We build liquid-handling robots, and customers want one arm that fills single wells and tubes.
For this we need a single-channel pipette module that the robot carries, drives and loads with disposable tips.

1. 3,000 modules a year, at a unit cost of 140 € or less, with tooling spread over four years.
2. It doses 20 to 300 µL of watery liquids at 20 to 24 °C, within ±5% at 20 µL and ±1% at 300 µL. At least 40 µL of extra air clears the last drop.
3. It takes standard 200-cone tips: mouth 5.2 mm, narrowing 0.07 mm per mm for 10 mm, rim 7 mm across. Only the tip touches liquid.
4. The robot presses tips on with up to 50 N. Over the bin, the module itself pushes off tips that hold with up to 30 N.
5. Racks lie under a hold-down grid. While a tip is picked up, nothing wider than 6.5 mm may come within 7 mm above its rim.
6. To reach between tall tubes, the lowest 75 mm is at most 13.5 mm across.
7. At most 55 mm wide, 40 mm deep, 400 mm high without a tip, and 500 g.
8. The carriage is a flat 2 mm plate with holes for M3 screws: two 24 mm apart, and one centred 62 mm below them. It ends 70 mm above the upper pair. The robot measures the nozzle's position after each mounting.
9. A ten-way ribbon plug at 2.54 mm pitch, 10.5 mm high, must lie inside the module's back. It brings two stepper phases of up to 0.75 A from the robot's driver, 3.3 V, ground, two data lines and a home signal. Calibration data stay with the module.
10. 500 transfers a day on 250 days between yearly services. The outside is wiped with 70% ethanol; no autoclaving.

## Design

**1. Forces to design for.** Seating a tip pushes the nozzle up with 50 N. Ejecting one takes 30 N at the tip, plus return springs and seal drag. A year's duty is 500 x 250 = 125,000 transfers.

**2. One motor doses and ejects.** The ribbon carries phases for one motor only. A second actuator would need its own driver and wires, which works against the 140 € aim. So the piston's drive travels on past blow-out and pushes the ejector. From the upper stop the travel is 1 mm to the origin, 25 mm of dosing, 4 mm of blow-out, 1 mm idle and 14 mm of ejection: 45 mm.

**3. Screw, slide and piston on one axis.** Placing the piston beside the screw would save height. But 41 N at a 15 mm offset is 615 N mm, or 31 N of side load across 20 mm guide bushes. In line, the module is 359 mm high, which fits. The screw dips into the slide's hollow drive tube, and the piston is pressed into the tube's lower end. Two 5 mm stainless rods, 34 mm apart, keep the slide from turning.

**4. A 4 mm piston.** It displaces 12.57 µL per mm, so 25 mm gives 314 µL. A 3 mm piston needs 65 mm of travel in all, even for the least volumes asked. The drive tube and the gap above the ejector would each grow by 20 mm, which makes 399 mm and leaves 1 mm to spare. A 5 mm piston displaces 0.098 µL per full step of 0.005 mm, against 0.063 µL here.

**5. Little air, and a memory for the rest.** The cylinder is reamed to 4.3 mm, close round the piston. About 950 µL of air remains, tip included. A 45 mm liquid column lowers its pressure by 0.4%, which costs about 4 µL. That exceeds the 3 µL allowed at 300 µL, so each module is weighed in and its correction stored in a serial EEPROM on its board. The chip uses the ribbon's 3.3 V, ground and two data lines; without it the 4 µL correction would have nowhere to stay.

**6. A seal that follows wear.** A plain O-ring on the piston loses its squeeze as it wears. Instead a thin HDPE lip runs on the polished piston. A 5 x 1.5 O-ring surrounds the lip in a 90° conical gland, and a spring wedges it inwards. The spring gives 5.7 N/mm x 4.5 mm = 26 N. The ring is squeezed from 1.5 to 1.23 mm, or 18%. The lip's rim stays 0.4 mm clear of the chamber floor, which leaves travel for wear.

**7. A bare nozzle and a long ejector stroke.** The cone starts at 4.75 mm and widens with the tip. Seated 7 mm deep it measures 5.24 mm in a 5.2 mm mouth: 0.04 mm of press. The ejector is a sleeve with a 6.1 mm bore. Within the grid's 6.5 mm limit its wall could be only 0.2 mm, so it waits above. The nozzle is bare for 17 mm, which puts the sleeve 10 mm above the rim. The ejector therefore travels 10 mm free and 4 mm pushing; the press ends after 0.04 / 0.07 = 0.6 mm. Two springs return it, with 2.4 N at rest and 4.9 N at the bottom.

**8. Motor and screw.** A 42 mm motor exceeds the 40 mm depth. A 28 mm motor holds 60 N mm; I count on half when running, less 3 for the nut. The Tr3.5 x 1 screw takes 1.5 mm x tan 17.8° = 0.48 N mm per newton at a friction of 0.2. That leaves 27 / 0.48 = 56 N. Ejection needs 30 + 4 + 7 = 41 N, with 7 N as the estimated seal drag. Full current makes 5 W, so it is used only for ejection. At 0.35 A the heat is 1.4 W. Air enters by slots behind the motor, above the carriage plate, and leaves under a ridge that shields the top vent from wiping.

**9. A metal frame in a plastic shell.** A die-cast aluminium housing could carry the drive itself. At 2 mm of wall it weighs about 260 g, and with cross-walls for the motor and cylinder the module comes to about 525 g, over the limit. Instead two 6 mm aluminium plates and the guide rods form the frame, and the ejection forces close inside it. Seating force passes from stem to base plate to a ledge in the body. The ledge is 22 mm wide and 1.5 mm thick: 50 N x 3.3 mm / 8.25 mm³ = 20 MPa at worst.

**10. The back belongs to the carriage.** Frame screws sit in sunk seats so that the plate lies flat. A notch 5 mm deep takes the ribbon plug. The body has three M3 inserts and no dowels, since the robot measures the nozzle's position.

**Making, at 3,000 a year**
- Body (ABS, painted), front cover, bottom flange, stem and ejector sleeve (PC-ABS), slide (acetal): injection moulded. A turned stem would need a long, narrow bore drilled in every piece, which works against the cost aim. Stem and sleeve are pulled along their axes, so no parting line crosses the nozzle's cone. The stem's cylinder and gland, and the slide's guide bores and piston socket, are finished in jigs.
- Frame plates: milled. Each plate's rod seats are cut in one set-up.
- Ejector slider: laser-cut acetal, drilled in a jig.
- Guide and link rods: ground bar, cut, tapped and cross-drilled.
- Piston: turned, ground and polished. Seal sleeve and seat: turned.
- Springs: coiled. Model plate: die-cut. Board: etched and soldered.
- Bought: motor with screw, anti-backlash nut, O-ring, connectors, light gate, memory chip, inserts, screws and washers.

**Assembly**
1. Press the piston into the slide and screw on the nut.
2. Screw the motor and guide rods to the motor plate; wind on the slide.
3. Screw the link rods to the slider, add their springs, pass them over the piston and close the frame with the base plate.
4. Load the seal, seat and spring into the stem; ease it over the piston and screw it on.
5. Wind the slide down to hold the linkage; screw on the ejector sleeve.
6. Set the inserts in the body, fit the board, then the drive, and plug in the motor.
7. Test for leaks, weigh doses and write the memory.
8. Fit the cover, flange and model plate.

**Check against the brief**
1. Cost: not costed. One motor, moulded parts and a standard O-ring serve it. Before release, parts, labour and tooling spread over 12,000 modules have to be added up against the 140 €.
2. Volume: met, 314 µL less about 4. Extra air: met, 4 x 12.57 = 50 µL. Accuracy: to be tested.
3. Tip fit: met by size. Grip: to be tested. Only the tip wetted: met, as it holds about 410 µL below the nozzle.
4. Seating at 50 N: met by calculation at the nozzle's end, with 3.1 MPa of about 50, and at the mounting inserts, with 50 x 18 / 62 = 15 N of pull. Not shown for the ledge: ABS breaks at about 40 MPa, and 20 MPa at a sharp root, 125,000 times a year, may crack it. It must be made thicker; 2.5 mm would bring 7 MPa. Ejection at 30 N: 41 N needed of 56 N, to be tested because drag and friction are estimates.
5. Grid: met. The nozzle is at most 5.7 mm across there. Scatter of 0.16 mm on the diameters shifts the seat by 2.3 mm, and 7.7 mm still remains.
6. Reach: met, 86 mm below the housing, at most 11.8 mm across.
7. Size: met, 50 x 36.5 x 359 mm, with the model plate standing 0.5 mm proud. Mass: met, about 400 g (motor and screw 116, housing 140, the rest 150).
8. Carriage: met, with two inserts 24 mm apart and one 62 mm below, the frame screws' heads 0.3 mm inside the back and the air slots 13 mm above the plate's end.
9. Plug: met, ending 0.5 mm inside the back. Current: met, 0.67 A. Memory: met, with the EEPROM on the board. Home signal: met, from a light gate that a flag on the slide breaks 1 mm below the upper stop.
10. Seal and nut life over 125,000 transfers, and ethanol on the screwed plastic: to be tested.

Trade-offs I accept: a tip that holds with more than about 45 N stalls the motor. At the lowest point the nut is level with the screw's end, with no thread to spare.

Still open: the air cushion makes accuracy depend on temperature. Its 950 µL grows by 3.2 µL per kelvin, so a drift of 0.3 K within a dose uses up the 1 µL allowed at 20 µL. How far the motor's 1.4 W warms the air has to be worked out, and the current cut if it is too much.

design.py (build123d, millimetres) builds the pieces and their assembly, and ends with product, the parts list, where each made piece names the folder of its shop programs. Its other words: bodies: what moves as one, the first standing still; joins: how the copies of a body hold; joints: a tree, each at 0 in the pose drawn; holds_by: the pair that keeps a setting, or hand, or load; loose: taken away before the rest moves; flexible: thin and springy; stops: copies that meet at the end of a range; couples: gears, screws, belts and cables; followers: pushed along until they touch; springs: their two ends; cables: drawn only; order: each copy with the way it comes from, and how far; show: about six seconds of the product at work; stands: false if it is held, hung or bolted down; mounted: what a wall, door or bench holds; comes_out: pulls right out; prop: only held or worked on; pushed: stays until it is moved on; part_of: the larger machine; yearly: how many are made in a year; spec: the ratings, loads, sizes and flows of such a product.

FILE: design.py
"""Single-channel air-displacement pipette module for a liquid-handling robot, 20 to 300 uL."""
from math import radians, tan

from build123d import *


# Housing. Heights (Z_) count from the body's lower edge, which lies DATUM above the nozzle's end.
DATUM = 96
WIDTH, DEPTH, HEIGHT = 50, 36, 257
WALL, PLAY = 2.5, 0.2
DRAFT = 0.5  # the housing's sides lean away from the seam
FRONT, BACK, SEAM = -DEPTH / 2, DEPTH / 2, -11.5
CORNER, CAP = 2.5, 3
RIDGE_H, RIDGE_D, RIDGE_SLOPE = 3, 8.5, 2
Z_NOTCH, NOTCH_H, NOTCH_D = 158, 52, 5
LABEL_W, LABEL_H, LABEL_T, LABEL_R, LABEL_SUNK, LABEL_GAP, Z_LABEL = 42, 30, 1, 1, 0.5, 0.4, 19
FLANGE_H, FLANGE_WALL, FLANGE_DRAFT, FLANGE_GAP = 10, 2, 2, 0.3
CAP_SCREWS = [(-7, -7), (7, -7)]
LAP, LIP, RIB = 2, 1.1, 1.5  # lap joint and ribs
TONGUE_W, TONGUE_H = 14, 3  # hooks the cover into the flange
COVER_POST, COVER_POST_D, COVER_POST_BORE, COVER_BOSS_D, COVER_BOSS_L = (10, 82), 7.4, 4.6, 4.7, 6  # a screw from behind draws the seam shut
VENT_W, VENT_D, VENT_Y = 34, 2, 14.5  # the motor's air leaves under the ridge
INLET_W, INLET_PITCH, INLETS = 20, 5, 5  # and enters by slots behind it
MOUNTS = [(-12, 142), (12, 142), (0, 80)]  # M3 inserts for the robot's mount
MOUNT_T, MOUNT_BOSS, MOUNT_INSERT, CAP_INSERT = 2, 8, 5, 3
POSTS, POST_D, POST_BORE = [(12, -9), (-12, 9)], 8.4, 5.2  # flange's screw posts
M2, M25, M3 = 2, 2.5, 3
CLEAR_M2, CLEAR_M25, PILOT, PILOT_BOSS, SINK_D = 2.4, 2.7, 1.7, 5.2, 5.6  # holes for ISO 4762, 2.2 tapping and ISO 10642 screws
INSERT_M25, INSERT_M3 = 3.5, 4  # holes for heat-set inserts
WASHER_D, WASHER_T = 6, 0.5  # ISO 7089 M2.5: at 0.15 N m the frame's and the stem's screws put 14 MPa on the plastic

# Stem and ejector sleeve
CONE_D, CONE_TAPER, CONE_L = 4.75, 0.07, 10  # tip cone 200
NOZZLE_D, NOZZLE_L, NECK = 5.7, 17, 21
SLEEVE_D, SLEEVE_END, SLEEVE_BORE, SLEEVE_WALL, SLEEVE_NOSE = 10.6, 9.4, 6.1, 1.2, 3.5  # the end bears on the collar of a tip 200
STEM_D, HEAD_D, CHAMBER_D, Z_SHOULDER = 7.6, 14, 10.4, 12
CYLINDER_D, CYLINDER_L, OUTLET_D = 4.3, 50, 1.5  # reamed close round the piston, to keep the air cushion small
REGISTER_D, REGISTER_H, REGISTER_PLAY = 13, 2, 0.05  # centres the stem in the base plate
EAR_T, EAR_W, STEM_SCREWS = 3, 7, [(0, -10.5), (0, 10.5)]

# Disposable 300 uL tip, a standard tip 200: seated 7 deep, its collar has 0.04 of press on the cone
TIP_L, TIP_MOUTH, TIP_SEAT, TIP_COLLAR_D, TIP_COLLAR_H = 59, 5.2, 7, 7, 10
TIP_WALL, TIP_RIM, TIP_RIBS, TIP_WAIST, TIP_POINT_L, TIP_ORIFICE = 0.4, 1, 6, 3.2, 25, 0.5
TIP_GRIP, TIP_OFF = 0.6, 10  # on its way down, the collar lets go of the cone, then clears the nozzle
TIP_GAP = NOZZLE_L - TIP_SEAT  # between the ejector at rest and the tip's rim
HANG = TIP_L - TIP_SEAT  # the nozzle's end above the tip's

# Piston and seal: 12.57 uL a mm
PISTON_D, PISTON_L, PISTON_LEAD = 4, 94, 1.5
PISTON_SOCKET, SOCKET_BORE = 10, 3.95  # the piston's knurled end is pressed into the slide
HOME, STROKE, BLOW_OUT, IDLE, EJECT = 1, 25, 4, 1, 14  # 314 uL: the air cushion stretches under 300 uL of liquid
CONTACT = HOME + STROKE + BLOW_OUT + IDLE
TRAVEL = CONTACT + EJECT
# The spring wedges the O-ring into the stem's 90 degree gland, and so onto the sleeve's thin lip, which follows wear
RING_D, RING_CORD, RING_SQUEEZED, GLAND_D = 5, 1.5, 1.23, 8.4
SEAL_D, SEAL_ROOT, SEAL_BORE, SEAL_L, SEAL_LEAD = 5, 4.06, 3.92, 1.7, 0.3  # the lip narrows, and grips the piston with its free end
SEAL_RIM, SEAL_T, SEAL_MOUTH, SEAL_GAP = 9.4, 1, 5.1, 0.4  # the rim rides on the ring, clear of the piston and of the chamber's floor
SEAT_D, SEAT_T, SEAT_SPIGOT, SEAT_H, SEAT_BORE = 9.6, 1.5, 7, 9.1, 4.3  # the spigot guides the spring and limits the seat's lift
SEAL_SPRING = dict(wire=1, outer=9.5, active_coils=2.5, free_length=12.5, fitted_length=8)  # 26 N, against 7 N of drag

# Drive frame, slide and ejector linkage
PLATE_W, PLATE_FRONT, PLATE_BACK, PLATE_T, PLATE_R, PLATE_TAP = 43, -15, 14, 6, 1.5, 7.5
FRAME_X, FRAME_FLOAT, FRAME_HOLE, FRAME_SUNK, PAD = 18, 1.2, 2.9, 2.2, 11
GUIDE_D, GUIDE_X, GUIDE_SEAT, GUIDE_CHAMFER = 5, 17, 3, 0.6  # h6 rods in seats reamed H7
LINK_D, LINK_X, LINK_PASS, PISTON_PASS = 4, 10.5, 4.5, 5.5
ROD_TAP, ROD_CHAMFER, TOMMY_D, TOMMY_AT = 8, 0.3, 1.5, 12  # a pin in the cross hole holds a rod while its screws are turned
LEADS_X, LEADS_Y, LEADS_W = -18.5, -8, 5
DECK_D, DECK_T, DECK_R, BUSH_D, BUSH_L, BUSH_BORE, NUT_BOSS_L = 14, 3, 4, 8.4, 20, 5.1, 9
STOP_X, STOP_H, STOP_D, CATCH_GAP, LEDGE_W, LEDGE_D = 14, 10, 11, 0.5, 22, 3.3
TUBE_D, TUBE_BORE, TUBE_L, WEB_T, WEB_L = 10.4, 6.4, 58, 1.8, 18
FLAG_T, FLAG_W, FLAG_Y = 1.4, 2.6, -0.5
SLIDER_W, SLIDER_D, SLIDER_T, SLIDER_BORE = 43.5, 12, 4, 5.2
EJECTOR_SPRING = dict(wire=0.4, outer=6, active_coils=14, free_length=43, fitted_length=30)

# NEMA 11 stepper with a greased Tr3.5 x 1 screw, and its nut: 56 N of thrust when running
MOTOR_S, MOTOR_L, MOTOR_HOLES, MOTOR_PILOT, MOTOR_TAP = 28, 32, 23, 22, 2.5  # its screws may enter by 2
SCREW_D, SCREW_L, LEAD = 3.5, 115, 1
NUT_X, NUT_D, NUT_T, NUT_L, NUT_SPIGOT = 6.5, 8, 3, 11, 2

# Board, about its middle
BOARD_W, BOARD_H, BOARD_T, BOARD_BACK = 30, 40, 1.6, 4.5  # a ribbon plug, 10.5 high, ends inside the notch
BOARD_HOLES = [(-10, -16.5), (10, 16.5)]
HEADER_AT, SOCKET_AT, GATE_AT, MEMORY_AT = (-8, -3), (-9, 13), (10.5, -16), (8, 0)
PIN_PITCH, HEADER_W, HEADER_L, HEADER_H, HEADER_WALL, HEADER_FLOOR, KEY_W = 2.54, 8.9, 20.3, 8.9, 1.2, 2.5, 4.2  # IEC 60603-13 box header
SOCKET_H, GATE_W, GATE_H, GATE_SLOT = 8, 6, 5, 3
MEMORY_W, MEMORY_L, MEMORY_H, LEG_SPAN, LEG_PITCH, LEG_W, LEG_T = 3.9, 4.9, 1.5, 6, 1.27, 0.4, 0.2  # SO-8 package

Z_SEAL = Z_SHOULDER + 3
Z_CHAMBER = Z_SEAL - SEAL_GAP
Z_SPRING = Z_SEAL + SEAL_T + SEAT_T
Z_BASE = Z_SPRING + SEAL_SPRING["fitted_length"] - REGISTER_H
Z_SLIDER = Z_BASE + PLATE_T + EJECTOR_SPRING["fitted_length"]
Z_TUBE = Z_SLIDER + SLIDER_T + CONTACT
Z_DECK = Z_TUBE + TUBE_L
Z_MOTOR = Z_DECK - NUT_SPIGOT - TRAVEL + SCREW_L
Z_BOARD = Z_DECK + NUT_L + 1.5 + BOARD_H / 2
GUIDE_L = Z_MOTOR - Z_BASE - 2 * (PLATE_T - GUIDE_SEAT)
LINK_L = Z_SLIDER - Z_SHOULDER
SLEEVE_L = DATUM + Z_SHOULDER - NOZZLE_L
PLATE_SCREWS = [(x, z) for z in (Z_BASE + PLATE_T / 2, Z_MOTOR - PLATE_T / 2) for x in (-FRAME_X, FRAME_X)]
MOTOR_SCREWS = [(x, y) for x in (-MOTOR_HOLES / 2, MOTOR_HOLES / 2) for y in (-MOTOR_HOLES / 2, MOTOR_HOLES / 2)]
BOARD_SCREWS = [(x, Z_BOARD + z) for x, z in BOARD_HOLES]
POST_END = FRONT + WALL + COVER_BOSS_L
ON_FOOT = (Align.CENTER, Align.MIN)
STANDING = (Align.CENTER, Align.CENTER, Align.MIN)
HANGING = (Align.CENTER, Align.CENTER, Align.MAX)


def lean(depth, angle=DRAFT):
    return depth * tan(radians(angle))


def pair(x):
    return [(-x, 0), (x, 0)]


def upright(y):
    """A plane across the product that faces the front; its axes are x and z."""
    return Plane.XZ.offset(-y)


def from_behind(y, places):
    return [Pos(x, y, z) * Rot(-90, 0, 0) for x, z in places]


def body_form(inset):
    """The body's outside, or with an inset of one wall its room, which is open below."""
    with BuildPart() as form:
        with BuildSketch(upright(SEAM)), Locations((0, -inset)):
            Rectangle(WIDTH - 2 * inset, HEIGHT, align=ON_FOOT)
        extrude(amount=SEAM - BACK + inset, taper=DRAFT)
        fillet(form.faces().sort_by(Axis.Y)[-1].edges().filter_by(Axis.Z), max(CORNER - inset, 0.5))
        with BuildSketch(upright(BACK - inset)), Locations((0, Z_NOTCH - inset)):
            Rectangle(2 * WIDTH, NOTCH_H + 2 * inset, align=ON_FOOT)
        extrude(amount=NOTCH_D, taper=3, mode=Mode.SUBTRACT)
    return form.part


def cover_post_bore():
    """Room for the cover's screw and its driver."""
    with BuildPart() as bore:
        with BuildSketch(upright(POST_END + RIB)), Locations(COVER_POST):
            Circle(COVER_POST_BORE / 2)
        extrude(amount=POST_END + RIB - BACK, taper=-DRAFT)
        with Locations(from_behind(POST_END, [COVER_POST])):
            Cylinder(CLEAR_M2 / 2, RIB, align=STANDING)
    return bore.part


def make_body():
    inside, shelf = BACK - WALL, BACK - WALL - NOTCH_D
    with BuildPart() as body:
        add(body_form(0))
        add(body_form(WALL), mode=Mode.SUBTRACT)
        with BuildSketch(upright(SEAM)):  # rebate for the cover's lips
            Rectangle(WIDTH - 2 * (WALL - LIP - PLAY / 2), HEIGHT - CAP_INSERT, align=ON_FOOT)
        extrude(amount=-LAP - PLAY, mode=Mode.SUBTRACT)
        with BuildSketch(upright(inside)):  # pads for the cap's inserts
            with Locations([(x, HEIGHT - 1) for x, _ in CAP_SCREWS]):
                Rectangle(2 * INSERT_M25, CAP_INSERT - 1, align=(Align.CENTER, Align.MAX))
        extrude(amount=inside - SEAM, taper=DRAFT)
        with BuildSketch(upright(inside)), Locations((0, Z_BASE + PLATE_T)):  # ledge that takes the thrust of seating a tip
            Rectangle(LEDGE_W, RIB, align=ON_FOOT)
        extrude(amount=LEDGE_D, taper=DRAFT)
        with BuildSketch(upright(inside)), Locations(PLATE_SCREWS):  # pads for the frame
            Rectangle(PAD, PAD + FRAME_FLOAT)
        extrude(amount=inside - PLATE_BACK)
        with BuildSketch(upright(inside)):  # stops for the slide, and a catch that keeps the linkage down while the sleeve is off
            for z in (Z_DECK + STOP_H / 2, Z_DECK - DECK_T - TRAVEL - STOP_H / 2, Z_SLIDER + SLIDER_T + CATCH_GAP + STOP_H / 2):
                with Locations((-STOP_X, z), (STOP_X, z)):
                    Rectangle(RIB, STOP_H + 2 * lean(inside - DECK_D / 2))
        extrude(amount=STOP_D, taper=DRAFT)
        add(body_form(0), mode=Mode.INTERSECT)
        with BuildSketch(upright(inside)), Locations(MOUNTS):
            Circle(MOUNT_BOSS / 2)
        extrude(amount=MOUNT_INSERT, taper=DRAFT)
        with BuildSketch(upright(shelf)), Locations(BOARD_SCREWS):
            Circle(PILOT_BOSS / 2)
        extrude(amount=shelf - BOARD_BACK, taper=DRAFT)
        with BuildSketch(upright(POST_END)), Locations(COVER_POST):
            Circle(COVER_POST_D / 2)
        extrude(amount=POST_END - inside, taper=-DRAFT)
        add(cover_post_bore(), mode=Mode.SUBTRACT)
        with BuildSketch(upright(shelf)), Locations((HEADER_AT[0], Z_BOARD + HEADER_AT[1])):  # window for the header
            RectangleRounded(HEADER_W + 4 * PLAY, HEADER_L + 4 * PLAY, 0.5)
        extrude(amount=-WALL, taper=-3, mode=Mode.SUBTRACT)
        with BuildSketch(upright(inside)), Locations((0, Z_MOTOR + MOTOR_L / 2)), GridLocations(0, INLET_PITCH, 1, INLETS):
            SlotOverall(INLET_W, VENT_D)
        extrude(amount=-WALL, taper=-3, mode=Mode.SUBTRACT)
        with Locations(from_behind(BACK, MOUNTS)):
            Hole(INSERT_M3 / 2, MOUNT_INSERT + 1)
        for d, depth in ((WASHER_D + 3 * PLAY, FRAME_SUNK), (FRAME_HOLE, BACK - PLATE_BACK)):  # flat seats; the upper pair are slots, for the frame's length
            with BuildSketch(upright(BACK)):
                with Locations(PLATE_SCREWS[:2]):
                    Circle(d / 2)
                with Locations(PLATE_SCREWS[2:]):
                    SlotCenterToCenter(FRAME_FLOAT, d, rotation=90)
            extrude(amount=depth, mode=Mode.SUBTRACT)
        with Locations(from_behind(BACK, BOARD_SCREWS)):
            Hole(PILOT / 2, BACK - BOARD_BACK)
        with Locations(Plane.XY.offset(HEIGHT)):
            with Locations(CAP_SCREWS):
                Hole(INSERT_M25 / 2, CAP_INSERT)
            with Locations((0, VENT_Y)):
                Box(VENT_W, VENT_D, CAP_INSERT + 1, align=HANGING, mode=Mode.SUBTRACT)
    return body.part


def cover_room():
    with BuildPart() as room:
        with BuildSketch(upright(SEAM)), Locations((0, -WALL)):
            Rectangle(WIDTH - 2 * WALL, HEIGHT + WALL, align=ON_FOOT)
        extrude(amount=SEAM - FRONT - WALL, taper=DRAFT)
        fillet(room.faces().sort_by(Axis.Y)[0].edges().filter_by(Axis.Z), 0.5)
    return room.part


def cover_hood():
    """The hollow under the ridge, open to the back."""
    with BuildPart() as hood:
        with BuildSketch(upright(BACK)), Locations((0, HEIGHT - 1)):
            Rectangle(WIDTH - 2 * CORNER - 2, CAP + RIDGE_H - 1, align=ON_FOOT)
        extrude(amount=RIDGE_D - WALL - 0.5, taper=3)
    return hood.part


def make_front_cover():
    top = HEIGHT + CAP
    foot = BACK - RIDGE_D
    with BuildPart() as cap:
        with BuildSketch(upright(SEAM)), Locations((0, HEIGHT)):
            Rectangle(WIDTH, CAP + RIDGE_H, align=ON_FOOT)
        extrude(amount=SEAM - BACK, taper=DRAFT)
        fillet(cap.faces().sort_by(Axis.Y)[-1].edges().filter_by(Axis.Z), CORNER)
        with BuildSketch(Plane.YZ):  # leaves the ridge standing
            Polygon((SEAM, top), (foot, top), (foot + RIDGE_SLOPE, top + RIDGE_H), (SEAM, top + RIDGE_H), align=None)
        extrude(amount=WIDTH, both=True, mode=Mode.SUBTRACT)
        slope = cap.faces().sort_by_distance((0, foot, top + RIDGE_H / 2))[0]
        fillet(slope.edges().sort_by(SortBy.LENGTH)[:2], CORNER)
        add(cover_hood(), mode=Mode.SUBTRACT)
    with BuildPart() as cover:
        with BuildSketch(upright(SEAM)):
            Rectangle(WIDTH, top, align=ON_FOOT)
        extrude(amount=SEAM - FRONT, taper=DRAFT)
        fillet(cover.faces().sort_by(Axis.Y)[0].edges().filter_by(Axis.Z), CORNER)
        add(cover_room(), mode=Mode.SUBTRACT)
        add(cap.part)
        with BuildSketch(upright(SEAM)), Locations((0, HEIGHT / 2)), Locations(pair(WIDTH / 2 - WALL + LIP / 2)):
            Rectangle(LIP, HEIGHT - 2 * CAP_INSERT - 2)
        extrude(amount=-LAP)
        with BuildSketch(upright(FRONT + WALL)), Locations((0, -TONGUE_H)):
            Rectangle(TONGUE_W, 2 * TONGUE_H, align=ON_FOOT)
        extrude(amount=-RIB)
        chamfer(cover.edges().filter_by(Axis.X).group_by(Axis.Z)[0].sort_by(Axis.Y)[0], 0.5)
        with BuildSketch(upright(POST_END)), Locations(COVER_POST):
            Circle(COVER_BOSS_D / 2)
        extrude(amount=COVER_BOSS_L, taper=-DRAFT)
        with Locations(from_behind(POST_END, [COVER_POST])):
            Hole(PILOT / 2, COVER_BOSS_L)
        with BuildSketch(upright(FRONT)), Locations((0, Z_LABEL)):
            RectangleRounded(LABEL_W + 2 * LABEL_GAP, LABEL_H + 2 * LABEL_GAP, LABEL_R + LABEL_GAP)
        extrude(amount=-LABEL_SUNK, mode=Mode.SUBTRACT)
        with Locations(Plane.XY.offset(top)), Locations(CAP_SCREWS):
            CounterSinkHole(CLEAR_M25 / 2, SINK_D / 2, CAP, 90)
    return cover.part


def make_model_plate():
    with BuildPart() as plate:
        with BuildSketch():
            RectangleRounded(LABEL_W, LABEL_H, LABEL_R)
        extrude(amount=LABEL_T)
    return plate.part


def post_bore():
    """Room for a screw and its key in one of the flange's posts."""
    with BuildPart() as bore:
        with BuildSketch(Plane.XY.offset(Z_BASE - EAR_T)):
            Circle(POST_BORE / 2)
        extrude(amount=EAR_T - Z_BASE - FLANGE_H, taper=-DRAFT)
        with Locations((0, 0, Z_BASE)):
            Cylinder(CLEAR_M25 / 2, EAR_T, align=HANGING)
    return bore.part


def make_bottom_flange():
    floor = FLANGE_WALL - FLANGE_H
    hole = SLEEVE_D / 2 + lean(SLEEVE_L) + PLAY
    with BuildPart() as flange:
        with BuildSketch(Plane.XY.offset(-FLANGE_GAP)):
            RectangleRounded(WIDTH, DEPTH, CORNER)
        extrude(amount=FLANGE_GAP - FLANGE_H, taper=FLANGE_DRAFT)
        with BuildSketch():
            RectangleRounded(WIDTH - 2 * FLANGE_WALL, DEPTH - 2 * WALL + PLAY / 2, 1)
        extrude(amount=floor, taper=DRAFT, mode=Mode.SUBTRACT)
        with BuildSketch(Plane.XY.offset(floor)):  # collar, the ejector's lower stop
            Circle(hole + RIB)
        extrude(amount=Z_SHOULDER - EAR_T - EJECT - floor, taper=DRAFT)
        with BuildSketch(Plane.XY.offset(-FLANGE_H)):
            Circle(hole)
        extrude(amount=FLANGE_H, taper=-DRAFT, mode=Mode.SUBTRACT)
        with BuildSketch(Plane.XY.offset(Z_BASE)), Locations(POSTS):
            Circle(POST_D / 2)
        extrude(amount=floor - Z_BASE, taper=-DRAFT)
        fillet(flange.edges().filter_by_position(Axis.Z, floor - 0.01, floor + 0.01), 0.5)
        with Locations(POSTS):
            add(post_bore(), mode=Mode.SUBTRACT)
    return flange.part


def make_stem():
    """Its origin is the nozzle's end."""
    shoulder, chamber, top = (DATUM + z for z in (Z_SHOULDER, Z_CHAMBER, Z_BASE))
    floor, end, register = chamber - CYLINDER_L, top + REGISTER_H - 0.5, (REGISTER_D - REGISTER_PLAY) / 2
    channel = OUTLET_D / 2 + lean(floor)
    with BuildPart() as stem:
        with BuildSketch(Plane.XZ) as section:
            Polygon((OUTLET_D / 2, 0), (CONE_D / 2, 0), ((CONE_D + CONE_TAPER * CONE_L) / 2, CONE_L), (NOZZLE_D / 2, NECK - 1),
                    (STEM_D / 2, NECK), (STEM_D / 2 + lean(shoulder - NECK), shoulder),
                    (HEAD_D / 2, shoulder), (HEAD_D / 2 + lean(top - shoulder), top),
                    (register, top), (register, end - ROD_CHAMFER), (register - ROD_CHAMFER, end),
                    (CHAMBER_D / 2 + lean(end - chamber), end), (CHAMBER_D / 2, chamber),
                    (GLAND_D / 2, chamber), (CYLINDER_D / 2, chamber - (GLAND_D - CYLINDER_D) / 2), (CYLINDER_D / 2, floor),
                    (channel, floor - lean(CYLINDER_D / 2 - channel, 31)), align=None)
            fillet(section.vertices().group_by(Axis.Y)[0].sort_by(Axis.X)[-1], 0.3)
        revolve()
        with BuildSketch(Plane.XY.offset(top)):  # oval flange
            Ellipse(HEAD_D / 2 + 0.8, STEM_SCREWS[1][1] + EAR_W / 2)
            Circle(register, mode=Mode.SUBTRACT)
            with Locations(STEM_SCREWS):
                Circle(CLEAR_M25 / 2, mode=Mode.SUBTRACT)
        extrude(amount=-EAR_T)
        fillet(stem.edges().filter_by_position(Axis.Z, top - EAR_T, top - EAR_T).filter_by(GeomType.CIRCLE).sort_by(SortBy.RADIUS)[-1], 0.4)
    return stem.part


def make_ejector_sleeve():
    """Its origin is the face that pushes the tip."""
    inner, rise = SLEEVE_D / 2 - SLEEVE_WALL, lean(SLEEVE_L - SLEEVE_NOSE)
    with BuildPart() as sleeve:
        with BuildSketch(Plane.XZ) as section:
            Polygon((SLEEVE_BORE / 2, 0), (SLEEVE_END / 2, 0), (SLEEVE_D / 2, SLEEVE_NOSE), (SLEEVE_D / 2 + rise, SLEEVE_L),
                    (inner + rise, SLEEVE_L), (inner, SLEEVE_NOSE), (SLEEVE_BORE / 2, SLEEVE_NOSE / 2), align=None)
            fillet(section.vertices().sort_by_distance((SLEEVE_END / 2, 0))[0], 0.5)
        revolve()
        with BuildSketch(Plane.XY.offset(SLEEVE_L)):
            SlotCenterToCenter(2 * LINK_X, EAR_W)
            Circle(HEAD_D / 2 + 0.5)
            Circle(inner + rise + 0.5, mode=Mode.SUBTRACT)
            with Locations(pair(LINK_X)):
                Circle(CLEAR_M2 / 2, mode=Mode.SUBTRACT)
        extrude(amount=-EAR_T)
    return sleeve.part


def make_slide():
    """Its origin is the middle of the deck, where the nut sits."""
    with BuildPart() as slide:
        with BuildSketch():
            RectangleRounded(PLATE_W, DECK_D, DECK_R)
        extrude(amount=-DECK_T)
        with BuildSketch():  # drive tube
            Circle(TUBE_D / 2)
        extrude(amount=-TUBE_L, taper=DRAFT)
        with BuildSketch(), Locations(pair(GUIDE_X)):
            Circle(BUSH_D / 2)
        extrude(amount=-BUSH_L, taper=DRAFT)
        with BuildSketch():  # web
            Rectangle(2 * GUIDE_X, WEB_T)
        extrude(amount=-WEB_L, taper=DRAFT)
        with BuildSketch():  # bosses for the nut's screws
            SlotCenterToCenter(2 * NUT_X, PILOT_BOSS)
        extrude(amount=-NUT_BOSS_L, taper=DRAFT)
        with BuildSketch(), Locations((GATE_AT[0], FLAG_Y)):  # flag
            Rectangle(FLAG_T, FLAG_W)
        extrude(amount=Z_BOARD + GATE_AT[1] - Z_DECK + HOME, taper=DRAFT)
        with BuildSketch():
            Circle(TUBE_BORE / 2)
        extrude(amount=PISTON_SOCKET - TUBE_L, taper=DRAFT, mode=Mode.SUBTRACT)
        Hole(SOCKET_BORE / 2)
        with Locations(pair(GUIDE_X)):
            Hole(BUSH_BORE / 2)
        with Locations(pair(NUT_X)):
            Hole(PILOT / 2, NUT_BOSS_L - RIB)
    return slide.part


def make_ejector_slider():
    with BuildPart() as slider:
        with BuildSketch():
            RectangleRounded(SLIDER_W, SLIDER_D, DECK_R)
            Circle(PISTON_PASS / 2, mode=Mode.SUBTRACT)
            with Locations(pair(GUIDE_X)):
                Circle(SLIDER_BORE / 2, mode=Mode.SUBTRACT)
            with Locations(pair(LINK_X)):
                Circle(CLEAR_M2 / 2, mode=Mode.SUBTRACT)
        extrude(amount=SLIDER_T)
    return slider.part


def frame_plate(inner):
    """What both plates of the drive frame share; inner: the face that has the seats for the guide rods."""
    with BuildPart() as plate:
        with BuildSketch(), Locations((0, PLATE_FRONT)):
            RectangleRounded(PLATE_W, PLATE_BACK - PLATE_FRONT, PLATE_R, align=ON_FOOT)
        extrude(amount=PLATE_T)
        with Locations(inner), Locations(pair(GUIDE_X)):
            CounterBoreHole(CLEAR_M25 / 2, GUIDE_D / 2, GUIDE_SEAT)
        with Locations(from_behind(PLATE_BACK, [(x, PLATE_T / 2) for x in (-FRAME_X, FRAME_X)])):
            Hole(M25 / 2, PLATE_TAP)
    return plate.part


def make_base_plate():
    with BuildPart() as plate:
        add(frame_plate(Pos(0, 0, PLATE_T)))
        with Locations(Rot(180, 0, 0)):
            CounterBoreHole(PISTON_PASS / 2, REGISTER_D / 2, REGISTER_H)
        with Locations(pair(LINK_X)):
            Hole(LINK_PASS / 2)
        with Locations(STEM_SCREWS + POSTS):
            Hole(M25 / 2)
    return plate.part


def make_motor_plate():
    with BuildPart() as plate:
        add(frame_plate(Rot(180, 0, 0)))
        Hole(MOTOR_PILOT / 2 + 0.05)  # NEMA 11
        with Locations(MOTOR_SCREWS):
            Hole(CLEAR_M25 / 2)
        with BuildSketch(), Locations((LEADS_X - LEADS_W / 2, LEADS_Y)):  # way for the motor's leads
            SlotCenterToCenter(LEADS_W, LEADS_W)
        extrude(amount=PLATE_T, mode=Mode.SUBTRACT)
    return plate.part


def tapped_rod(d, length, thread, edge):
    with BuildPart() as rod:
        Cylinder(d / 2, length, align=STANDING)
        chamfer(rod.edges().filter_by(GeomType.CIRCLE), edge)
        with Locations(Pos(0, 0, length), Rot(180, 0, 0)):
            Hole(thread / 2, ROD_TAP)
        with Locations(from_behind(0, [(0, length - TOMMY_AT)])):
            Hole(TOMMY_D / 2)
    return rod.part


def make_guide_rod():
    return tapped_rod(GUIDE_D, GUIDE_L, M25, GUIDE_CHAMFER)


def make_link_rod():
    return tapped_rod(LINK_D, LINK_L, M2, ROD_CHAMFER)


def make_piston():
    r = PISTON_D / 2
    with BuildPart() as piston:
        with BuildSketch(Plane.XZ):
            Polygon((0, 0), (r - lean(PISTON_LEAD, 20), 0), (r, PISTON_LEAD), (r, PISTON_L - ROD_CHAMFER), (r - ROD_CHAMFER, PISTON_L), (0, PISTON_L), align=None)
        revolve()
    return piston.part


def make_seal_sleeve():
    """Its origin is the rim's underside."""
    with BuildPart() as seal:
        with BuildSketch(Plane.XZ):
            Polygon((SEAL_BORE / 2, -SEAL_L), (SEAL_D / 2 - lean(SEAL_LEAD, 15), -SEAL_L), (SEAL_D / 2, SEAL_LEAD - SEAL_L), (SEAL_D / 2, 0),
                    (SEAL_RIM / 2, 0), (SEAL_RIM / 2, SEAL_T), (SEAL_MOUTH / 2, SEAL_T), (SEAL_ROOT / 2, 0), align=None)
        revolve()
    return seal.part


def make_seal_seat():
    with BuildPart() as seat:
        Cylinder(SEAT_D / 2, SEAT_T, align=STANDING)
        Cylinder(SEAT_SPIGOT / 2, SEAT_H, align=STANDING)
        chamfer(seat.edges().group_by(Axis.Z)[-1], ROD_CHAMFER)
        Hole(SEAT_BORE / 2)
    return seat.part


def tube(d, bore, length, align=STANDING):
    with BuildPart() as part:
        Cylinder(d / 2, length, align=align)
        Hole(bore / 2)
    return part.part


def make_seal_spring(s=SEAL_SPRING):
    return tube(s["outer"], s["outer"] - 2 * s["wire"], s["fitted_length"])


def make_ejector_spring(s=EJECTOR_SPRING):
    return tube(s["outer"], s["outer"] - 2 * s["wire"], s["fitted_length"])


def make_board():
    with BuildPart() as board:
        with BuildSketch():
            Rectangle(BOARD_W, BOARD_H)
            with Locations(BOARD_HOLES):
                Circle(CLEAR_M2 / 2, mode=Mode.SUBTRACT)
        extrude(amount=BOARD_T)
    return board.part


# Bought parts
def make_motor():
    with BuildPart() as motor:
        Box(MOTOR_S, MOTOR_S, MOTOR_L, align=STANDING)
        chamfer(motor.edges().filter_by(Axis.Z), 2)
        Cylinder(MOTOR_PILOT / 2, 2, align=HANGING)
        with Locations(Rot(180, 0, 0)):
            Hole(SCREW_D / 2 + 0.05, 20)
            with Locations(MOTOR_SCREWS):
                Hole(M25 / 2, MOTOR_TAP)
    return motor.part


def make_lead_screw():
    with BuildPart() as screw:
        with Locations((0, 0, -SCREW_L)):
            Cylinder(SCREW_D / 2, SCREW_L + 19.9, align=STANDING)
        chamfer(screw.edges().group_by(Axis.Z)[0], 0.5)
    return screw.part


def make_lead_nut():
    with BuildPart() as nut:
        with BuildSketch():
            SlotCenterToCenter(2 * NUT_X, 4.6)
            Circle(NUT_D / 2 + 1)
        extrude(amount=NUT_T)
        Cylinder(NUT_D / 2, NUT_L, align=STANDING)
        Cylinder(TUBE_BORE / 2 - 0.05, NUT_SPIGOT, align=HANGING)
        Hole(SCREW_D / 2)
        with Locations(pair(NUT_X)):
            Hole(CLEAR_M2 / 2)
    return nut.part


def make_o_ring():
    return Torus((RING_D + RING_CORD) / 2, RING_CORD / 2)


def make_tip():
    """Its origin is the collar's top face. The ejector pushes on the rim; the ribs stand on the rack."""
    throat, waist = (TIP_MOUTH - CONE_TAPER * TIP_COLLAR_H) / 2, TIP_POINT_L - TIP_L
    bore = [(TIP_MOUTH / 2, 0), (throat, -TIP_COLLAR_H), (TIP_WAIST / 2, waist), (TIP_ORIFICE / 2, -TIP_L)]
    with BuildPart() as tip:
        with BuildSketch(Plane.XZ):
            Polygon((0, 0), *[(r + TIP_WALL, z) for r, z in bore], (0, -TIP_L), align=None)
        revolve()
        Cylinder(TIP_COLLAR_D / 2, TIP_RIM, align=HANGING)
        with BuildSketch():
            with PolarLocations(TIP_COLLAR_D / 2, TIP_RIBS):
                Rectangle(TIP_COLLAR_D / 2, TIP_WALL)
            Circle(TIP_COLLAR_D / 2, mode=Mode.INTERSECT)
        extrude(amount=-TIP_COLLAR_H)
        with BuildSketch(Plane.XZ):
            Polygon((0, 0), *bore, (0, -TIP_L), align=None)
        revolve(mode=Mode.SUBTRACT)
    return tip.part


def make_header():
    with BuildPart() as header:
        Box(HEADER_W, HEADER_L, HEADER_H, align=STANDING)
        with BuildSketch(Plane.XY.offset(HEADER_FLOOR)):  # the shroud and its key slot
            Rectangle(HEADER_W - 2 * HEADER_WALL, HEADER_L - 2 * HEADER_WALL)
            Rectangle(HEADER_W, KEY_W, align=(Align.MIN, Align.CENTER))
        extrude(amount=HEADER_H, mode=Mode.SUBTRACT)
        with GridLocations(PIN_PITCH, PIN_PITCH, 2, 5):
            Box(0.64, 0.64, HEADER_FLOOR + 6, align=STANDING)
    return header.part


def make_motor_socket():
    with BuildPart() as socket:
        Box(4.5, 10, SOCKET_H, align=STANDING)
    return socket.part


def make_light_gate():
    with BuildPart() as gate:
        Box(GATE_W, 4, GATE_H, align=STANDING)
        with Locations((0, 0, 1.3)):
            Box(GATE_SLOT, 4, GATE_H, align=STANDING, mode=Mode.SUBTRACT)
    return gate.part


def make_memory_chip():
    with BuildPart() as chip:
        Box(MEMORY_W, MEMORY_L, MEMORY_H, align=STANDING)
        with GridLocations(0, LEG_PITCH, 1, 4):
            Box(LEG_SPAN, LEG_W, LEG_T, align=STANDING)
    return chip.part


def make_insert(d, length):
    return tube(d + 1, d, length, HANGING)


def make_washer():
    return tube(WASHER_D, CLEAR_M25, WASHER_T)


def make_cap_screw(d, length):
    head, key = {M2: (3.8, 1.5), M25: (4.5, 2), M3: (5.5, 2.5)}[d]
    with BuildPart() as screw:
        Cylinder(head / 2, d, align=STANDING)
        Cylinder(d / 2, length, align=HANGING)
        with BuildSketch(Plane.XY.offset(d)):
            RegularPolygon(key / 2, 6, major_radius=False)
        extrude(amount=-0.55 * d, mode=Mode.SUBTRACT)
    return screw.part


def make_button_screw(length):
    with BuildPart() as screw:
        Cylinder(2.35, 1.4, align=STANDING)
        fillet(screw.edges().group_by(Axis.Z)[-1], 1.2)
        Cylinder(M25 / 2, length, align=HANGING)
        with BuildSketch(Plane.XY.offset(1.4)):
            RegularPolygon(0.75, 6, major_radius=False)
        extrude(amount=-1, mode=Mode.SUBTRACT)
    return screw.part


def make_sunk_screw(length):
    with BuildPart() as screw:
        Cone(M25 / 2, SINK_D / 2, (SINK_D - M25) / 2, align=HANGING)
        Cylinder(M25 / 2, length, align=HANGING)
        with BuildSketch():
            RegularPolygon(0.75, 6, major_radius=False)
        extrude(amount=-1.1, mode=Mode.SUBTRACT)
    return screw.part


def make_tapping_screw(length):
    with BuildPart() as screw:
        Cylinder(2.1, 1.8, align=STANDING)
        fillet(screw.edges().group_by(Axis.Z)[-1], 0.8)
        Cylinder(1.1, length - 1.8, align=HANGING)
        with Locations((0, 0, 1.8 - length)):
            Cone(0.2, 1.1, 1.8, align=HANGING)
    return screw.part


def point(x, y, z):
    return [x, y, HANG + DATUM + z]


def up(z, places=((0, 0),)):
    return [Pos(*point(x, y, z)) for x, y in places]


def down(z, places):
    return [place * Rot(180, 0, 0) for place in up(z, places)]


def copies(name, count):
    return [f"{name}-{n + 1}" for n in range(count)]


def put(names, way, travel):
    return {"put": names, "from": way, "travel": travel}

if __name__ == "__main__":
    nozzle = Pos(0, 0, HANG)
    housing = nozzle * Pos(0, 0, DATUM)
    board = housing * Pos(0, BOARD_BACK, Z_BOARD) * Rot(90, 0, 0)
    m2, m25, m25_long = make_cap_screw(M2, 8), make_cap_screw(M25, 8), make_cap_screw(M25, 10)
    assembly = Compound(children=[
        housing * make_body(),  # Body-1
        housing * make_front_cover(),  # Front cover-1
        housing * Pos(0, FRONT + LABEL_SUNK, Z_LABEL) * Rot(90, 0, 0) * make_model_plate(),  # Model plate-1
        housing * make_bottom_flange(),  # Bottom flange-1
        nozzle * make_stem(),  # Stem-1
        nozzle * Pos(0, 0, NOZZLE_L) * make_ejector_sleeve(),  # Ejector sleeve-1
        *[p * make_link_rod() for p in up(Z_SHOULDER, pair(LINK_X))],  # Link rod
        *[p * make_ejector_spring() for p in up(Z_BASE + PLATE_T, pair(LINK_X))],  # Ejector spring
        housing * Pos(0, 0, Z_SLIDER) * make_ejector_slider(),  # Ejector slider-1
        housing * Pos(0, 0, Z_SEAL - RING_SQUEEZED / 2) * make_o_ring(),  # O-ring-1
        housing * Pos(0, 0, Z_SEAL) * make_seal_sleeve(),  # Seal sleeve-1
        housing * Pos(0, 0, Z_SEAL + SEAL_T) * make_seal_seat(),  # Seal seat-1
        housing * Pos(0, 0, Z_SPRING) * make_seal_spring(),  # Seal spring-1
        housing * Pos(0, 0, Z_BASE) * make_base_plate(),  # Base plate-1
        *[p * make_guide_rod() for p in up(Z_BASE + PLATE_T - GUIDE_SEAT, pair(GUIDE_X))],  # Guide rod
        housing * Pos(0, 0, Z_MOTOR - PLATE_T) * make_motor_plate(),  # Motor plate-1
        housing * Pos(0, 0, Z_MOTOR) * make_motor(),  # Motor-1
        housing * Pos(0, 0, Z_MOTOR) * make_lead_screw(),  # Lead screw-1
        housing * Pos(0, 0, Z_DECK) * make_lead_nut(),  # Lead nut-1
        housing * Pos(0, 0, Z_DECK) * make_slide(),  # Slide-1
        housing * Pos(0, 0, Z_TUBE + PISTON_SOCKET - PISTON_L) * make_piston(),  # Piston-1
        board * make_board(),  # Board-1
        board * Pos(*HEADER_AT) * Rot(180, 0, 0) * make_header(),  # Header-1
        board * Pos(*SOCKET_AT, BOARD_T) * make_motor_socket(),  # Motor connector-1
        board * Pos(*GATE_AT, BOARD_T) * make_light_gate(),  # Light gate-1
        board * Pos(*MEMORY_AT, BOARD_T) * make_memory_chip(),  # Memory chip-1
        *[board * Pos(x, y, BOARD_T) * make_tapping_screw(6.5) for x, y in BOARD_HOLES],  # Board screw
        *[p * make_tapping_screw(9.5) for p in up(Z_DECK + NUT_T, pair(NUT_X))],  # Nut screw
        *[p * m2 for p in up(Z_SLIDER + SLIDER_T, pair(LINK_X)) + down(Z_SHOULDER - EAR_T, pair(LINK_X))],  # Link screw
        *[p * m25 for p in up(Z_MOTOR, pair(GUIDE_X)) + down(Z_BASE, pair(GUIDE_X))],  # Guide screw
        *[p * make_button_screw(8) for p in down(Z_MOTOR - PLATE_T, MOTOR_SCREWS)],  # Motor screw
        *[p * make_washer() for p in down(Z_BASE - EAR_T, STEM_SCREWS)],  # Stem washer
        *[p * m25_long for p in down(Z_BASE - EAR_T - WASHER_T, STEM_SCREWS)],  # Stem screw
        *[p * m25 for p in down(Z_BASE - EAR_T, POSTS)],  # Flange screw
        *[housing * p * make_washer() for p in from_behind(BACK - FRAME_SUNK, PLATE_SCREWS)],  # Frame washer
        *[housing * p * make_button_screw(8) for p in from_behind(BACK - FRAME_SUNK + WASHER_T, PLATE_SCREWS)],  # Frame screw
        housing * from_behind(POST_END + RIB, [COVER_POST])[0] * make_tapping_screw(6.5),  # Cover screw-1
        *[p * make_sunk_screw(6) for p in up(HEIGHT + CAP, CAP_SCREWS)],  # Cap screw
        *[p * make_insert(M25, CAP_INSERT) for p in up(HEIGHT, CAP_SCREWS)],  # Cap insert
        *[housing * p * make_insert(M3, MOUNT_INSERT) for p in from_behind(BACK, MOUNTS)],  # Mount insert
        housing * from_behind(BACK + MOUNT_T, MOUNTS)[-1] * make_cap_screw(M3, 6),  # Mount screw-1
        nozzle * Pos(0, 0, TIP_SEAT) * make_tip(),  # Tip-1
    ])

ABOVE, BELOW, AHEAD, BEHIND = [0, 0, 1], [0, 0, -1], [0, -1, 0], [0, 1, 0]
BLACK = "#3c3c3e plastic"
MOTOR = "lead screw stepper motor NEMA 11 x 32, Tr3.5 x 1, 115 long, 0.67 A 3.8 V 5 W, 0.06 N m"
TURN, UNSCREW = 360 / LEAD, 8 * 360
LOWER_MOUNT = point(MOUNTS[-1][0], BACK + MOUNT_T, MOUNTS[-1][1])
product = {
    "name": "Single-channel robot pipette module, 300 uL",
    "yearly": 3000,
    "part_of": "liquid-handling robot",
    "stands": False,
    "mounted": ["Body-1"],
    "pieces": {
        "Body": {"folder": "body", "material": "ABS", "finish": "#e9e9e9 paint"},
        "Front cover": {"folder": "front_cover", "material": "PC-ABS", "finish": BLACK},
        "Model plate": {"folder": "model_plate", "material": "PC", "finish": "#48484a plastic"},
        "Bottom flange": {"folder": "bottom_flange", "material": "PC-ABS", "finish": BLACK},
        "Stem": {"folder": "stem", "material": "PC-ABS", "finish": BLACK},
        "Ejector sleeve": {"folder": "ejector_sleeve", "material": "PC-ABS", "finish": BLACK},
        "Link rod": {"folder": "link_rod", "material": "stainless steel 303", "finish": "stainless steel"},
        "Ejector spring": {"folder": "ejector_spring", "material": "stainless steel 304", "finish": "stainless steel"},
        "Ejector slider": {"folder": "ejector_slider", "material": "acetal (POM)", "finish": "white plastic"},
        "Seal sleeve": {"folder": "seal_sleeve", "material": "HDPE", "finish": "white plastic", "flexible": True},
        "Seal seat": {"folder": "seal_seat", "material": "acetal (POM)", "finish": "white plastic"},
        "Seal spring": {"folder": "seal_spring", "material": "stainless steel 304", "finish": "stainless steel"},
        "Base plate": {"folder": "base_plate", "material": "aluminium 6061-T6", "finish": "aluminium"},
        "Motor plate": {"folder": "motor_plate", "material": "aluminium 6061-T6", "finish": "aluminium"},
        "Guide rod": {"folder": "guide_rod", "material": "stainless steel 303", "finish": "stainless steel"},
        "Slide": {"folder": "slide", "material": "acetal (POM)", "finish": "black plastic"},
        "Piston": {"folder": "piston", "material": "stainless steel 316", "finish": "polished stainless steel"},
        "Board": {"folder": "board", "material": "FR4", "finish": "green plastic"},
        "Motor": {"bought": MOTOR, "material": "laminated steel", "finish": "black paint", "grams": 107,
                  "threads": [{"male": False, "d": M25, "pitch": 0.45, "from": [x, y, 0], "to": [x, y, MOTOR_TAP]} for x, y in MOTOR_SCREWS]},
        "Lead screw": {"bought": MOTOR, "material": "stainless steel 303", "finish": "stainless steel", "grams": 9,
                       "threads": [{"male": True, "d": SCREW_D, "pitch": LEAD, "from": [0, 0, -SCREW_L], "to": [0, 0, -3]}]},
        "Lead nut": {"bought": "anti-backlash flange nut Tr3.5 x 1", "material": "acetal (POM)", "finish": "white plastic", "grams": 1,
                     "threads": [{"male": False, "d": SCREW_D, "pitch": LEAD, "from": [0, 0, -NUT_SPIGOT], "to": [0, 0, NUT_L]}]},
        "O-ring": {"bought": "ORING 5x1.5", "material": "rubber FKM"},
        "Header": {"bought": "shrouded, keyed ribbon plug header, ten pins at 2.54, 3 A", "material": "brass in PBT", "finish": "black plastic", "grams": 1.5},
        "Motor connector": {"bought": "wire-to-board connector with plug, 4 pins, 2 mm pitch, 2 A", "material": "PA6", "finish": "white plastic", "grams": 0.5},
        "Light gate": {"bought": "slotted photo-interrupter, 3 mm gap, 3.3 V", "material": "PBT", "finish": "black plastic", "grams": 0.1},
        "Memory chip": {"bought": "serial EEPROM, two-wire, 2 kbit, 3.3 V, SO-8", "material": "copper in epoxy", "finish": "black plastic", "grams": 0.1},
        "Board screw": {"bought": "TAPPING 2.2x6.5"},
        "Nut screw": {"bought": "TAPPING 2.2x9.5"},
        "Cover screw": {"bought": "TAPPING 2.2x6.5"},
        "Stem washer": {"bought": "ISO7089 M2.5"},
        "Frame washer": {"bought": "ISO7089 M2.5"},
        # The machine screws from here to the frame screws have a nylon locking patch
        "Link screw": {"bought": "ISO4762 M2x8"},
        "Guide screw": {"bought": "ISO4762 M2.5x8"},
        "Motor screw": {"bought": "ISO7380 M2.5x8"},
        "Stem screw": {"bought": "ISO4762 M2.5x10"},
        "Flange screw": {"bought": "ISO4762 M2.5x8"},
        "Frame screw": {"bought": "ISO7380 M2.5x8"},
        "Cap screw": {"bought": "ISO10642 M2.5x6", "finish": "blackened steel"},
        "Cap insert": {"bought": "INSERT M2.5x3"},
        "Mount insert": {"bought": "INSERT M3x5"},
        "Mount screw": {"bought": "ISO4762 M3x6"},  # one of three; its head seats on the robot's mount, which is not drawn
        "Tip": {"bought": "disposable pipette tip 300 uL, tip 200 collar", "material": "PP medical", "finish": "clear", "grams": 0.3, "prop": True},
    },
    "bodies": {
        "frame": ["Body-1"],
        "rotor": ["Lead screw-1"],
        "slide": ["Slide-1", "Lead nut-1", "Piston-1", *copies("Nut screw", 2)],
        "ejector": ["Ejector sleeve-1", "Ejector slider-1", *copies("Link rod", 2), *copies("Link screw", 4)],
        "mount screw": ["Mount screw-1"],
        "tip": ["Tip-1"],
    },
    "joins": [
        ["Model plate-1", "Front cover-1", "glue"],
        ["Piston-1", "Slide-1", "press"],
        *[[insert, "Body-1", "press"] for insert in copies("Mount insert", 3) + copies("Cap insert", 2)],  # knurled and heat-set
        *[[part, "Board-1", "solder"] for part in ("Header-1", "Motor connector-1", "Light gate-1", "Memory chip-1")],
    ],
    "joints": [
        {"name": "motor", "type": "hinge", "on": "frame", "moves": "rotor", "at": point(0, 0, Z_MOTOR), "axis": ABOVE, "range": [0, TRAVEL * TURN]},
        {"name": "plunger", "type": "slide", "on": "frame", "moves": "slide", "at": point(0, 0, Z_DECK), "axis": BELOW, "range": [0, TRAVEL]},
        {"name": "ejector", "type": "slide", "on": "frame", "moves": "ejector", "at": point(0, 0, Z_SLIDER), "axis": BELOW, "range": [0, EJECT]},
        {"name": "mounting", "type": "screw", "on": "frame", "moves": "mount screw", "at": LOWER_MOUNT, "axis": BEHIND, "pitch": 0.5, "range": [0, UNSCREW],
         "comes_out": True},
        {"name": "tip", "type": "slide", "on": "frame", "moves": "tip", "at": [0, 0, TIP_L], "axis": BELOW, "range": [0, TIP_OFF],
         "loose": True, "holds_by": ["Tip-1", "Stem-1"]},
    ],
    "couples": [{"follows": "plunger", "drive": "motor", "ratio": 1 / TURN, "between": ["Lead nut-1", "Lead screw-1"]}],
    "followers": [{"joint": "ejector", "between": ["Ejector slider-1", "Slide-1"], "toward": -1},
                  {"joint": "tip", "between": ["Tip-1", "Ejector sleeve-1"], "pushed": True}],
    "stops": [
        {"joint": "plunger", "at": 0, "between": ["Slide-1", "Body-1"]},
        {"joint": "plunger", "at": TRAVEL, "between": ["Slide-1", "Body-1"]},
        {"joint": "ejector", "at": 0, "between": ["Ejector sleeve-1", "Stem-1"]},
        {"joint": "ejector", "at": EJECT, "between": ["Ejector sleeve-1", "Bottom flange-1"]},
    ],
    "springs": [{"copy": spring, "from": ["frame", point(x, y, Z_BASE + PLATE_T)], "to": ["ejector", point(x, y, Z_SLIDER)]}
                for spring, (x, y) in zip(copies("Ejector spring", 2), pair(LINK_X))]
    + [{"copy": "Seal spring-1", "from": ["frame", point(0, 0, Z_SPRING)], "to": ["frame", point(0, 0, Z_BASE + REGISTER_H)]}],
    "cables": [{"d": 1, "finish": f"{colour} plastic", "through": [  # the motor's four leads
        ["frame", point(-MOTOR_S / 2, LEADS_Y + k, Z_MOTOR + MOTOR_L - 5), [-1, 0, 0]],
        ["frame", point(LEADS_X, LEADS_Y + k, Z_MOTOR + MOTOR_L - 12), BELOW],
        ["frame", point(LEADS_X, LEADS_Y + k, Z_MOTOR - 2 * PLATE_T), BELOW],
        ["frame", point(SOCKET_AT[0], BOARD_BACK - BOARD_T - SOCKET_H, Z_BOARD + SOCKET_AT[1] + 2 * k), BEHIND]]}
        for k, colour in ((-1.5, "black"), (-0.5, "green"), (0.5, "red"), (1.5, "blue"))],
    "order": [
        {"group": "plunger", "steps": [
            {"put": ["Slide-1"]}, put(["Piston-1"], BELOW, 15),
            put(["Lead nut-1"], ABOVE, 20), put(copies("Nut screw", 2), ABOVE, 20)]},
        {"group": "linkage", "steps": [
            {"put": ["Ejector slider-1"]}, put(copies("Link rod", 2), BELOW, 10), put(copies("Link screw", 2), ABOVE, 15),
            put(copies("Ejector spring", 2), BELOW, 55)]},
        {"group": "seal", "steps": [{"put": ["Seal sleeve-1"]}, put(["O-ring-1"], BELOW, 5)]},
        {"group": "cylinder", "steps": [
            {"put": ["Stem-1"]}, *[put([part], ABOVE, 20) for part in ("@seal", "Seal seat-1", "Seal spring-1")]]},
        {"group": "drive", "steps": [
            {"put": ["Motor plate-1"]}, put(["Motor-1", "Lead screw-1"], ABOVE, 120), put(copies("Motor screw", 4), BELOW, 120),
            put(copies("Guide rod", 2), BELOW, 120), put(copies("Guide screw", 2), ABOVE, 45),
            put(["@plunger"], BELOW, 145),  # wound on by turning the lead screw
            put(["@linkage"], BELOW, 65), put(["Base plate-1"], BELOW, 30),
            put(["Guide screw-3", "Guide screw-4"], BELOW, 30), put(["@cylinder"], BELOW, 25),
            put(copies("Stem washer", 2), BELOW, 130), put(copies("Stem screw", 2), BELOW, 130),
            put(["Ejector sleeve-1"], BELOW, 115), put(["Link screw-3", "Link screw-4"], BELOW, 115)]},  # the slide, wound down, holds the linkage meanwhile
        {"group": "electronics", "steps": [
            {"put": ["Board-1"]}, put(["Motor connector-1", "Light gate-1", "Memory chip-1"], AHEAD, 10), put(["Header-1"], BEHIND, 10)]},
        {"put": ["Body-1"]}, put(copies("Mount insert", 3), BEHIND, 10), put(copies("Cap insert", 2), ABOVE, 10),
        put(["@electronics"], AHEAD, 35), put(copies("Board screw", 2), AHEAD, 30),
        put(["@drive"], AHEAD, 35), put(copies("Frame washer", 4), BEHIND, 15), put(copies("Frame screw", 4), BEHIND, 15),
        put(["Front cover-1"], AHEAD, 40), put(copies("Cap screw", 2), ABOVE, 15), put(["Cover screw-1"], BEHIND, 40),
        put(["Bottom flange-1"], BELOW, 130), put(copies("Flange screw", 2), BELOW, 130),
        put(["Model plate-1"], AHEAD, 10), put(["Mount screw-1"], BEHIND, 15), put(["Tip-1"], BELOW, TIP_OFF),
    ],
    "show": [{"move": {"motor": mm * TURN}, "seconds": seconds} for mm, seconds in (
        (HOME + STROKE, 0.7), (HOME, 0.7), (HOME + STROKE + BLOW_OUT, 0.8), (CONTACT + TIP_GAP, 0.8))]
    + [{"move": {"motor": (CONTACT + TIP_GAP + TIP_GRIP) * TURN}, "seconds": 1.3, "steady": True},  # the sleeve eases the tip loose
       {"move": {"motor": TRAVEL * TURN, "tip": TIP_OFF}, "seconds": 0.6},  # and it drops
       {"move": {"motor": CONTACT * TURN}, "seconds": 1}, {"move": {"motor": 0}, "seconds": 0.6}],
    "spec": {
        "size": [WIDTH, None, DATUM + HEIGHT + CAP + RIDGE_H],
        "mates": [["Stem-1", "tip cone 200"], ["Mount insert-1", "M3"]],
        "meets": ["water", "ethanol"],
        "range_c": [20, 24],
        "watts": 5,  # at 0.67 A, for the seconds of an ejection; it pipettes at 0.35 A (1.4 W) and rests unpowered
        "work": [{"drive": "motor", "by": "motor", "out": "ejector", "travel": EJECT, "newtons": 30, "rated": 30}],  # a hard-seated tip; running, half the holding torque
        "loads": [{"on": "Stem-1", "newtons": 50, "way": ABOVE, "at": [0, 0, HANG + 5]}],
        "flows": [{"of": "air", "bar": 0.05, "in": point(0, 0, Z_CHAMBER - CYLINDER_L + 1), "out": [0, 0, HANG + 1], "bore": 1.5}],
        "acts": [
            {"act": "lift", "mate": "robot's mount", "grip": "Body-1", "at": point(WIDTH / 2, 0, HEIGHT / 2), "curve": [[0, 4], [100, 4]], "by": ["its weight"], "source": "worked"},
            {"act": "tighten the mounting screws", "joint": "mounting", "from": UNSCREW, "to": 0, "grip": "Mount screw-1", "at": LOWER_MOUNT, "hold": "Body-1",
             "by": [["Mount screw-1", "Mount insert-3"], "the head seating on the robot's mount"], "curve": [[UNSCREW, 5], [40, 10], [0, 500]], "source": "usual for M3 inserts"},
            {"act": "push the ribbon plug on", "mate": "ten-pin ribbon plug", "grip": "Header-1", "at": point(HEADER_AT[0], BOARD_BACK + HEADER_H, Z_BOARD + HEADER_AT[1]), "hold": "Body-1",
             "by": ["the plug's ten contacts"], "curve": [[0, 0], [1.5, 15], [3, 10], [6, 10]], "source": "usual for ten contacts"},
            {"act": "tip on", "joint": "tip", "from": TIP_OFF, "to": 0, "grip": "Tip-1", "at": [0, 0, TIP_L - TIP_COLLAR_H / 2], "hold": "Body-1",
             "by": [["Tip-1", "Stem-1"]], "curve": [[TIP_OFF, 0], [TIP_GRIP, 0], [0, 32]], "source": "worked"},
            {"act": "draw, dispense and blow out", "joint": "plunger", "from": HOME, "to": HOME + STROKE + BLOW_OUT, "grip": "Slide-1", "at": point(0, 0, Z_DECK), "hold": "Body-1",
             "by": [["Piston-1", "Seal sleeve-1"], "grease"], "curve": [[HOME, 7], [HOME + 0.5, 4], [HOME + STROKE + BLOW_OUT, 4]], "source": "worked"},
            {"act": "tip eject", "joint": "ejector", "from": 0, "to": EJECT, "grip": "Ejector slider-1", "at": point(0, 0, Z_SLIDER + SLIDER_T), "hold": "Body-1",
             "by": [*copies("Ejector spring", 2), ["Tip-1", "Stem-1"]],
             "curve": [[0, 2.4], [TIP_GAP, 4.2], [TIP_GAP + 0.1, 24], [TIP_GAP + TIP_GRIP, 4.3], [EJECT, 5]], "source": "worked"},
        ],
    },
}
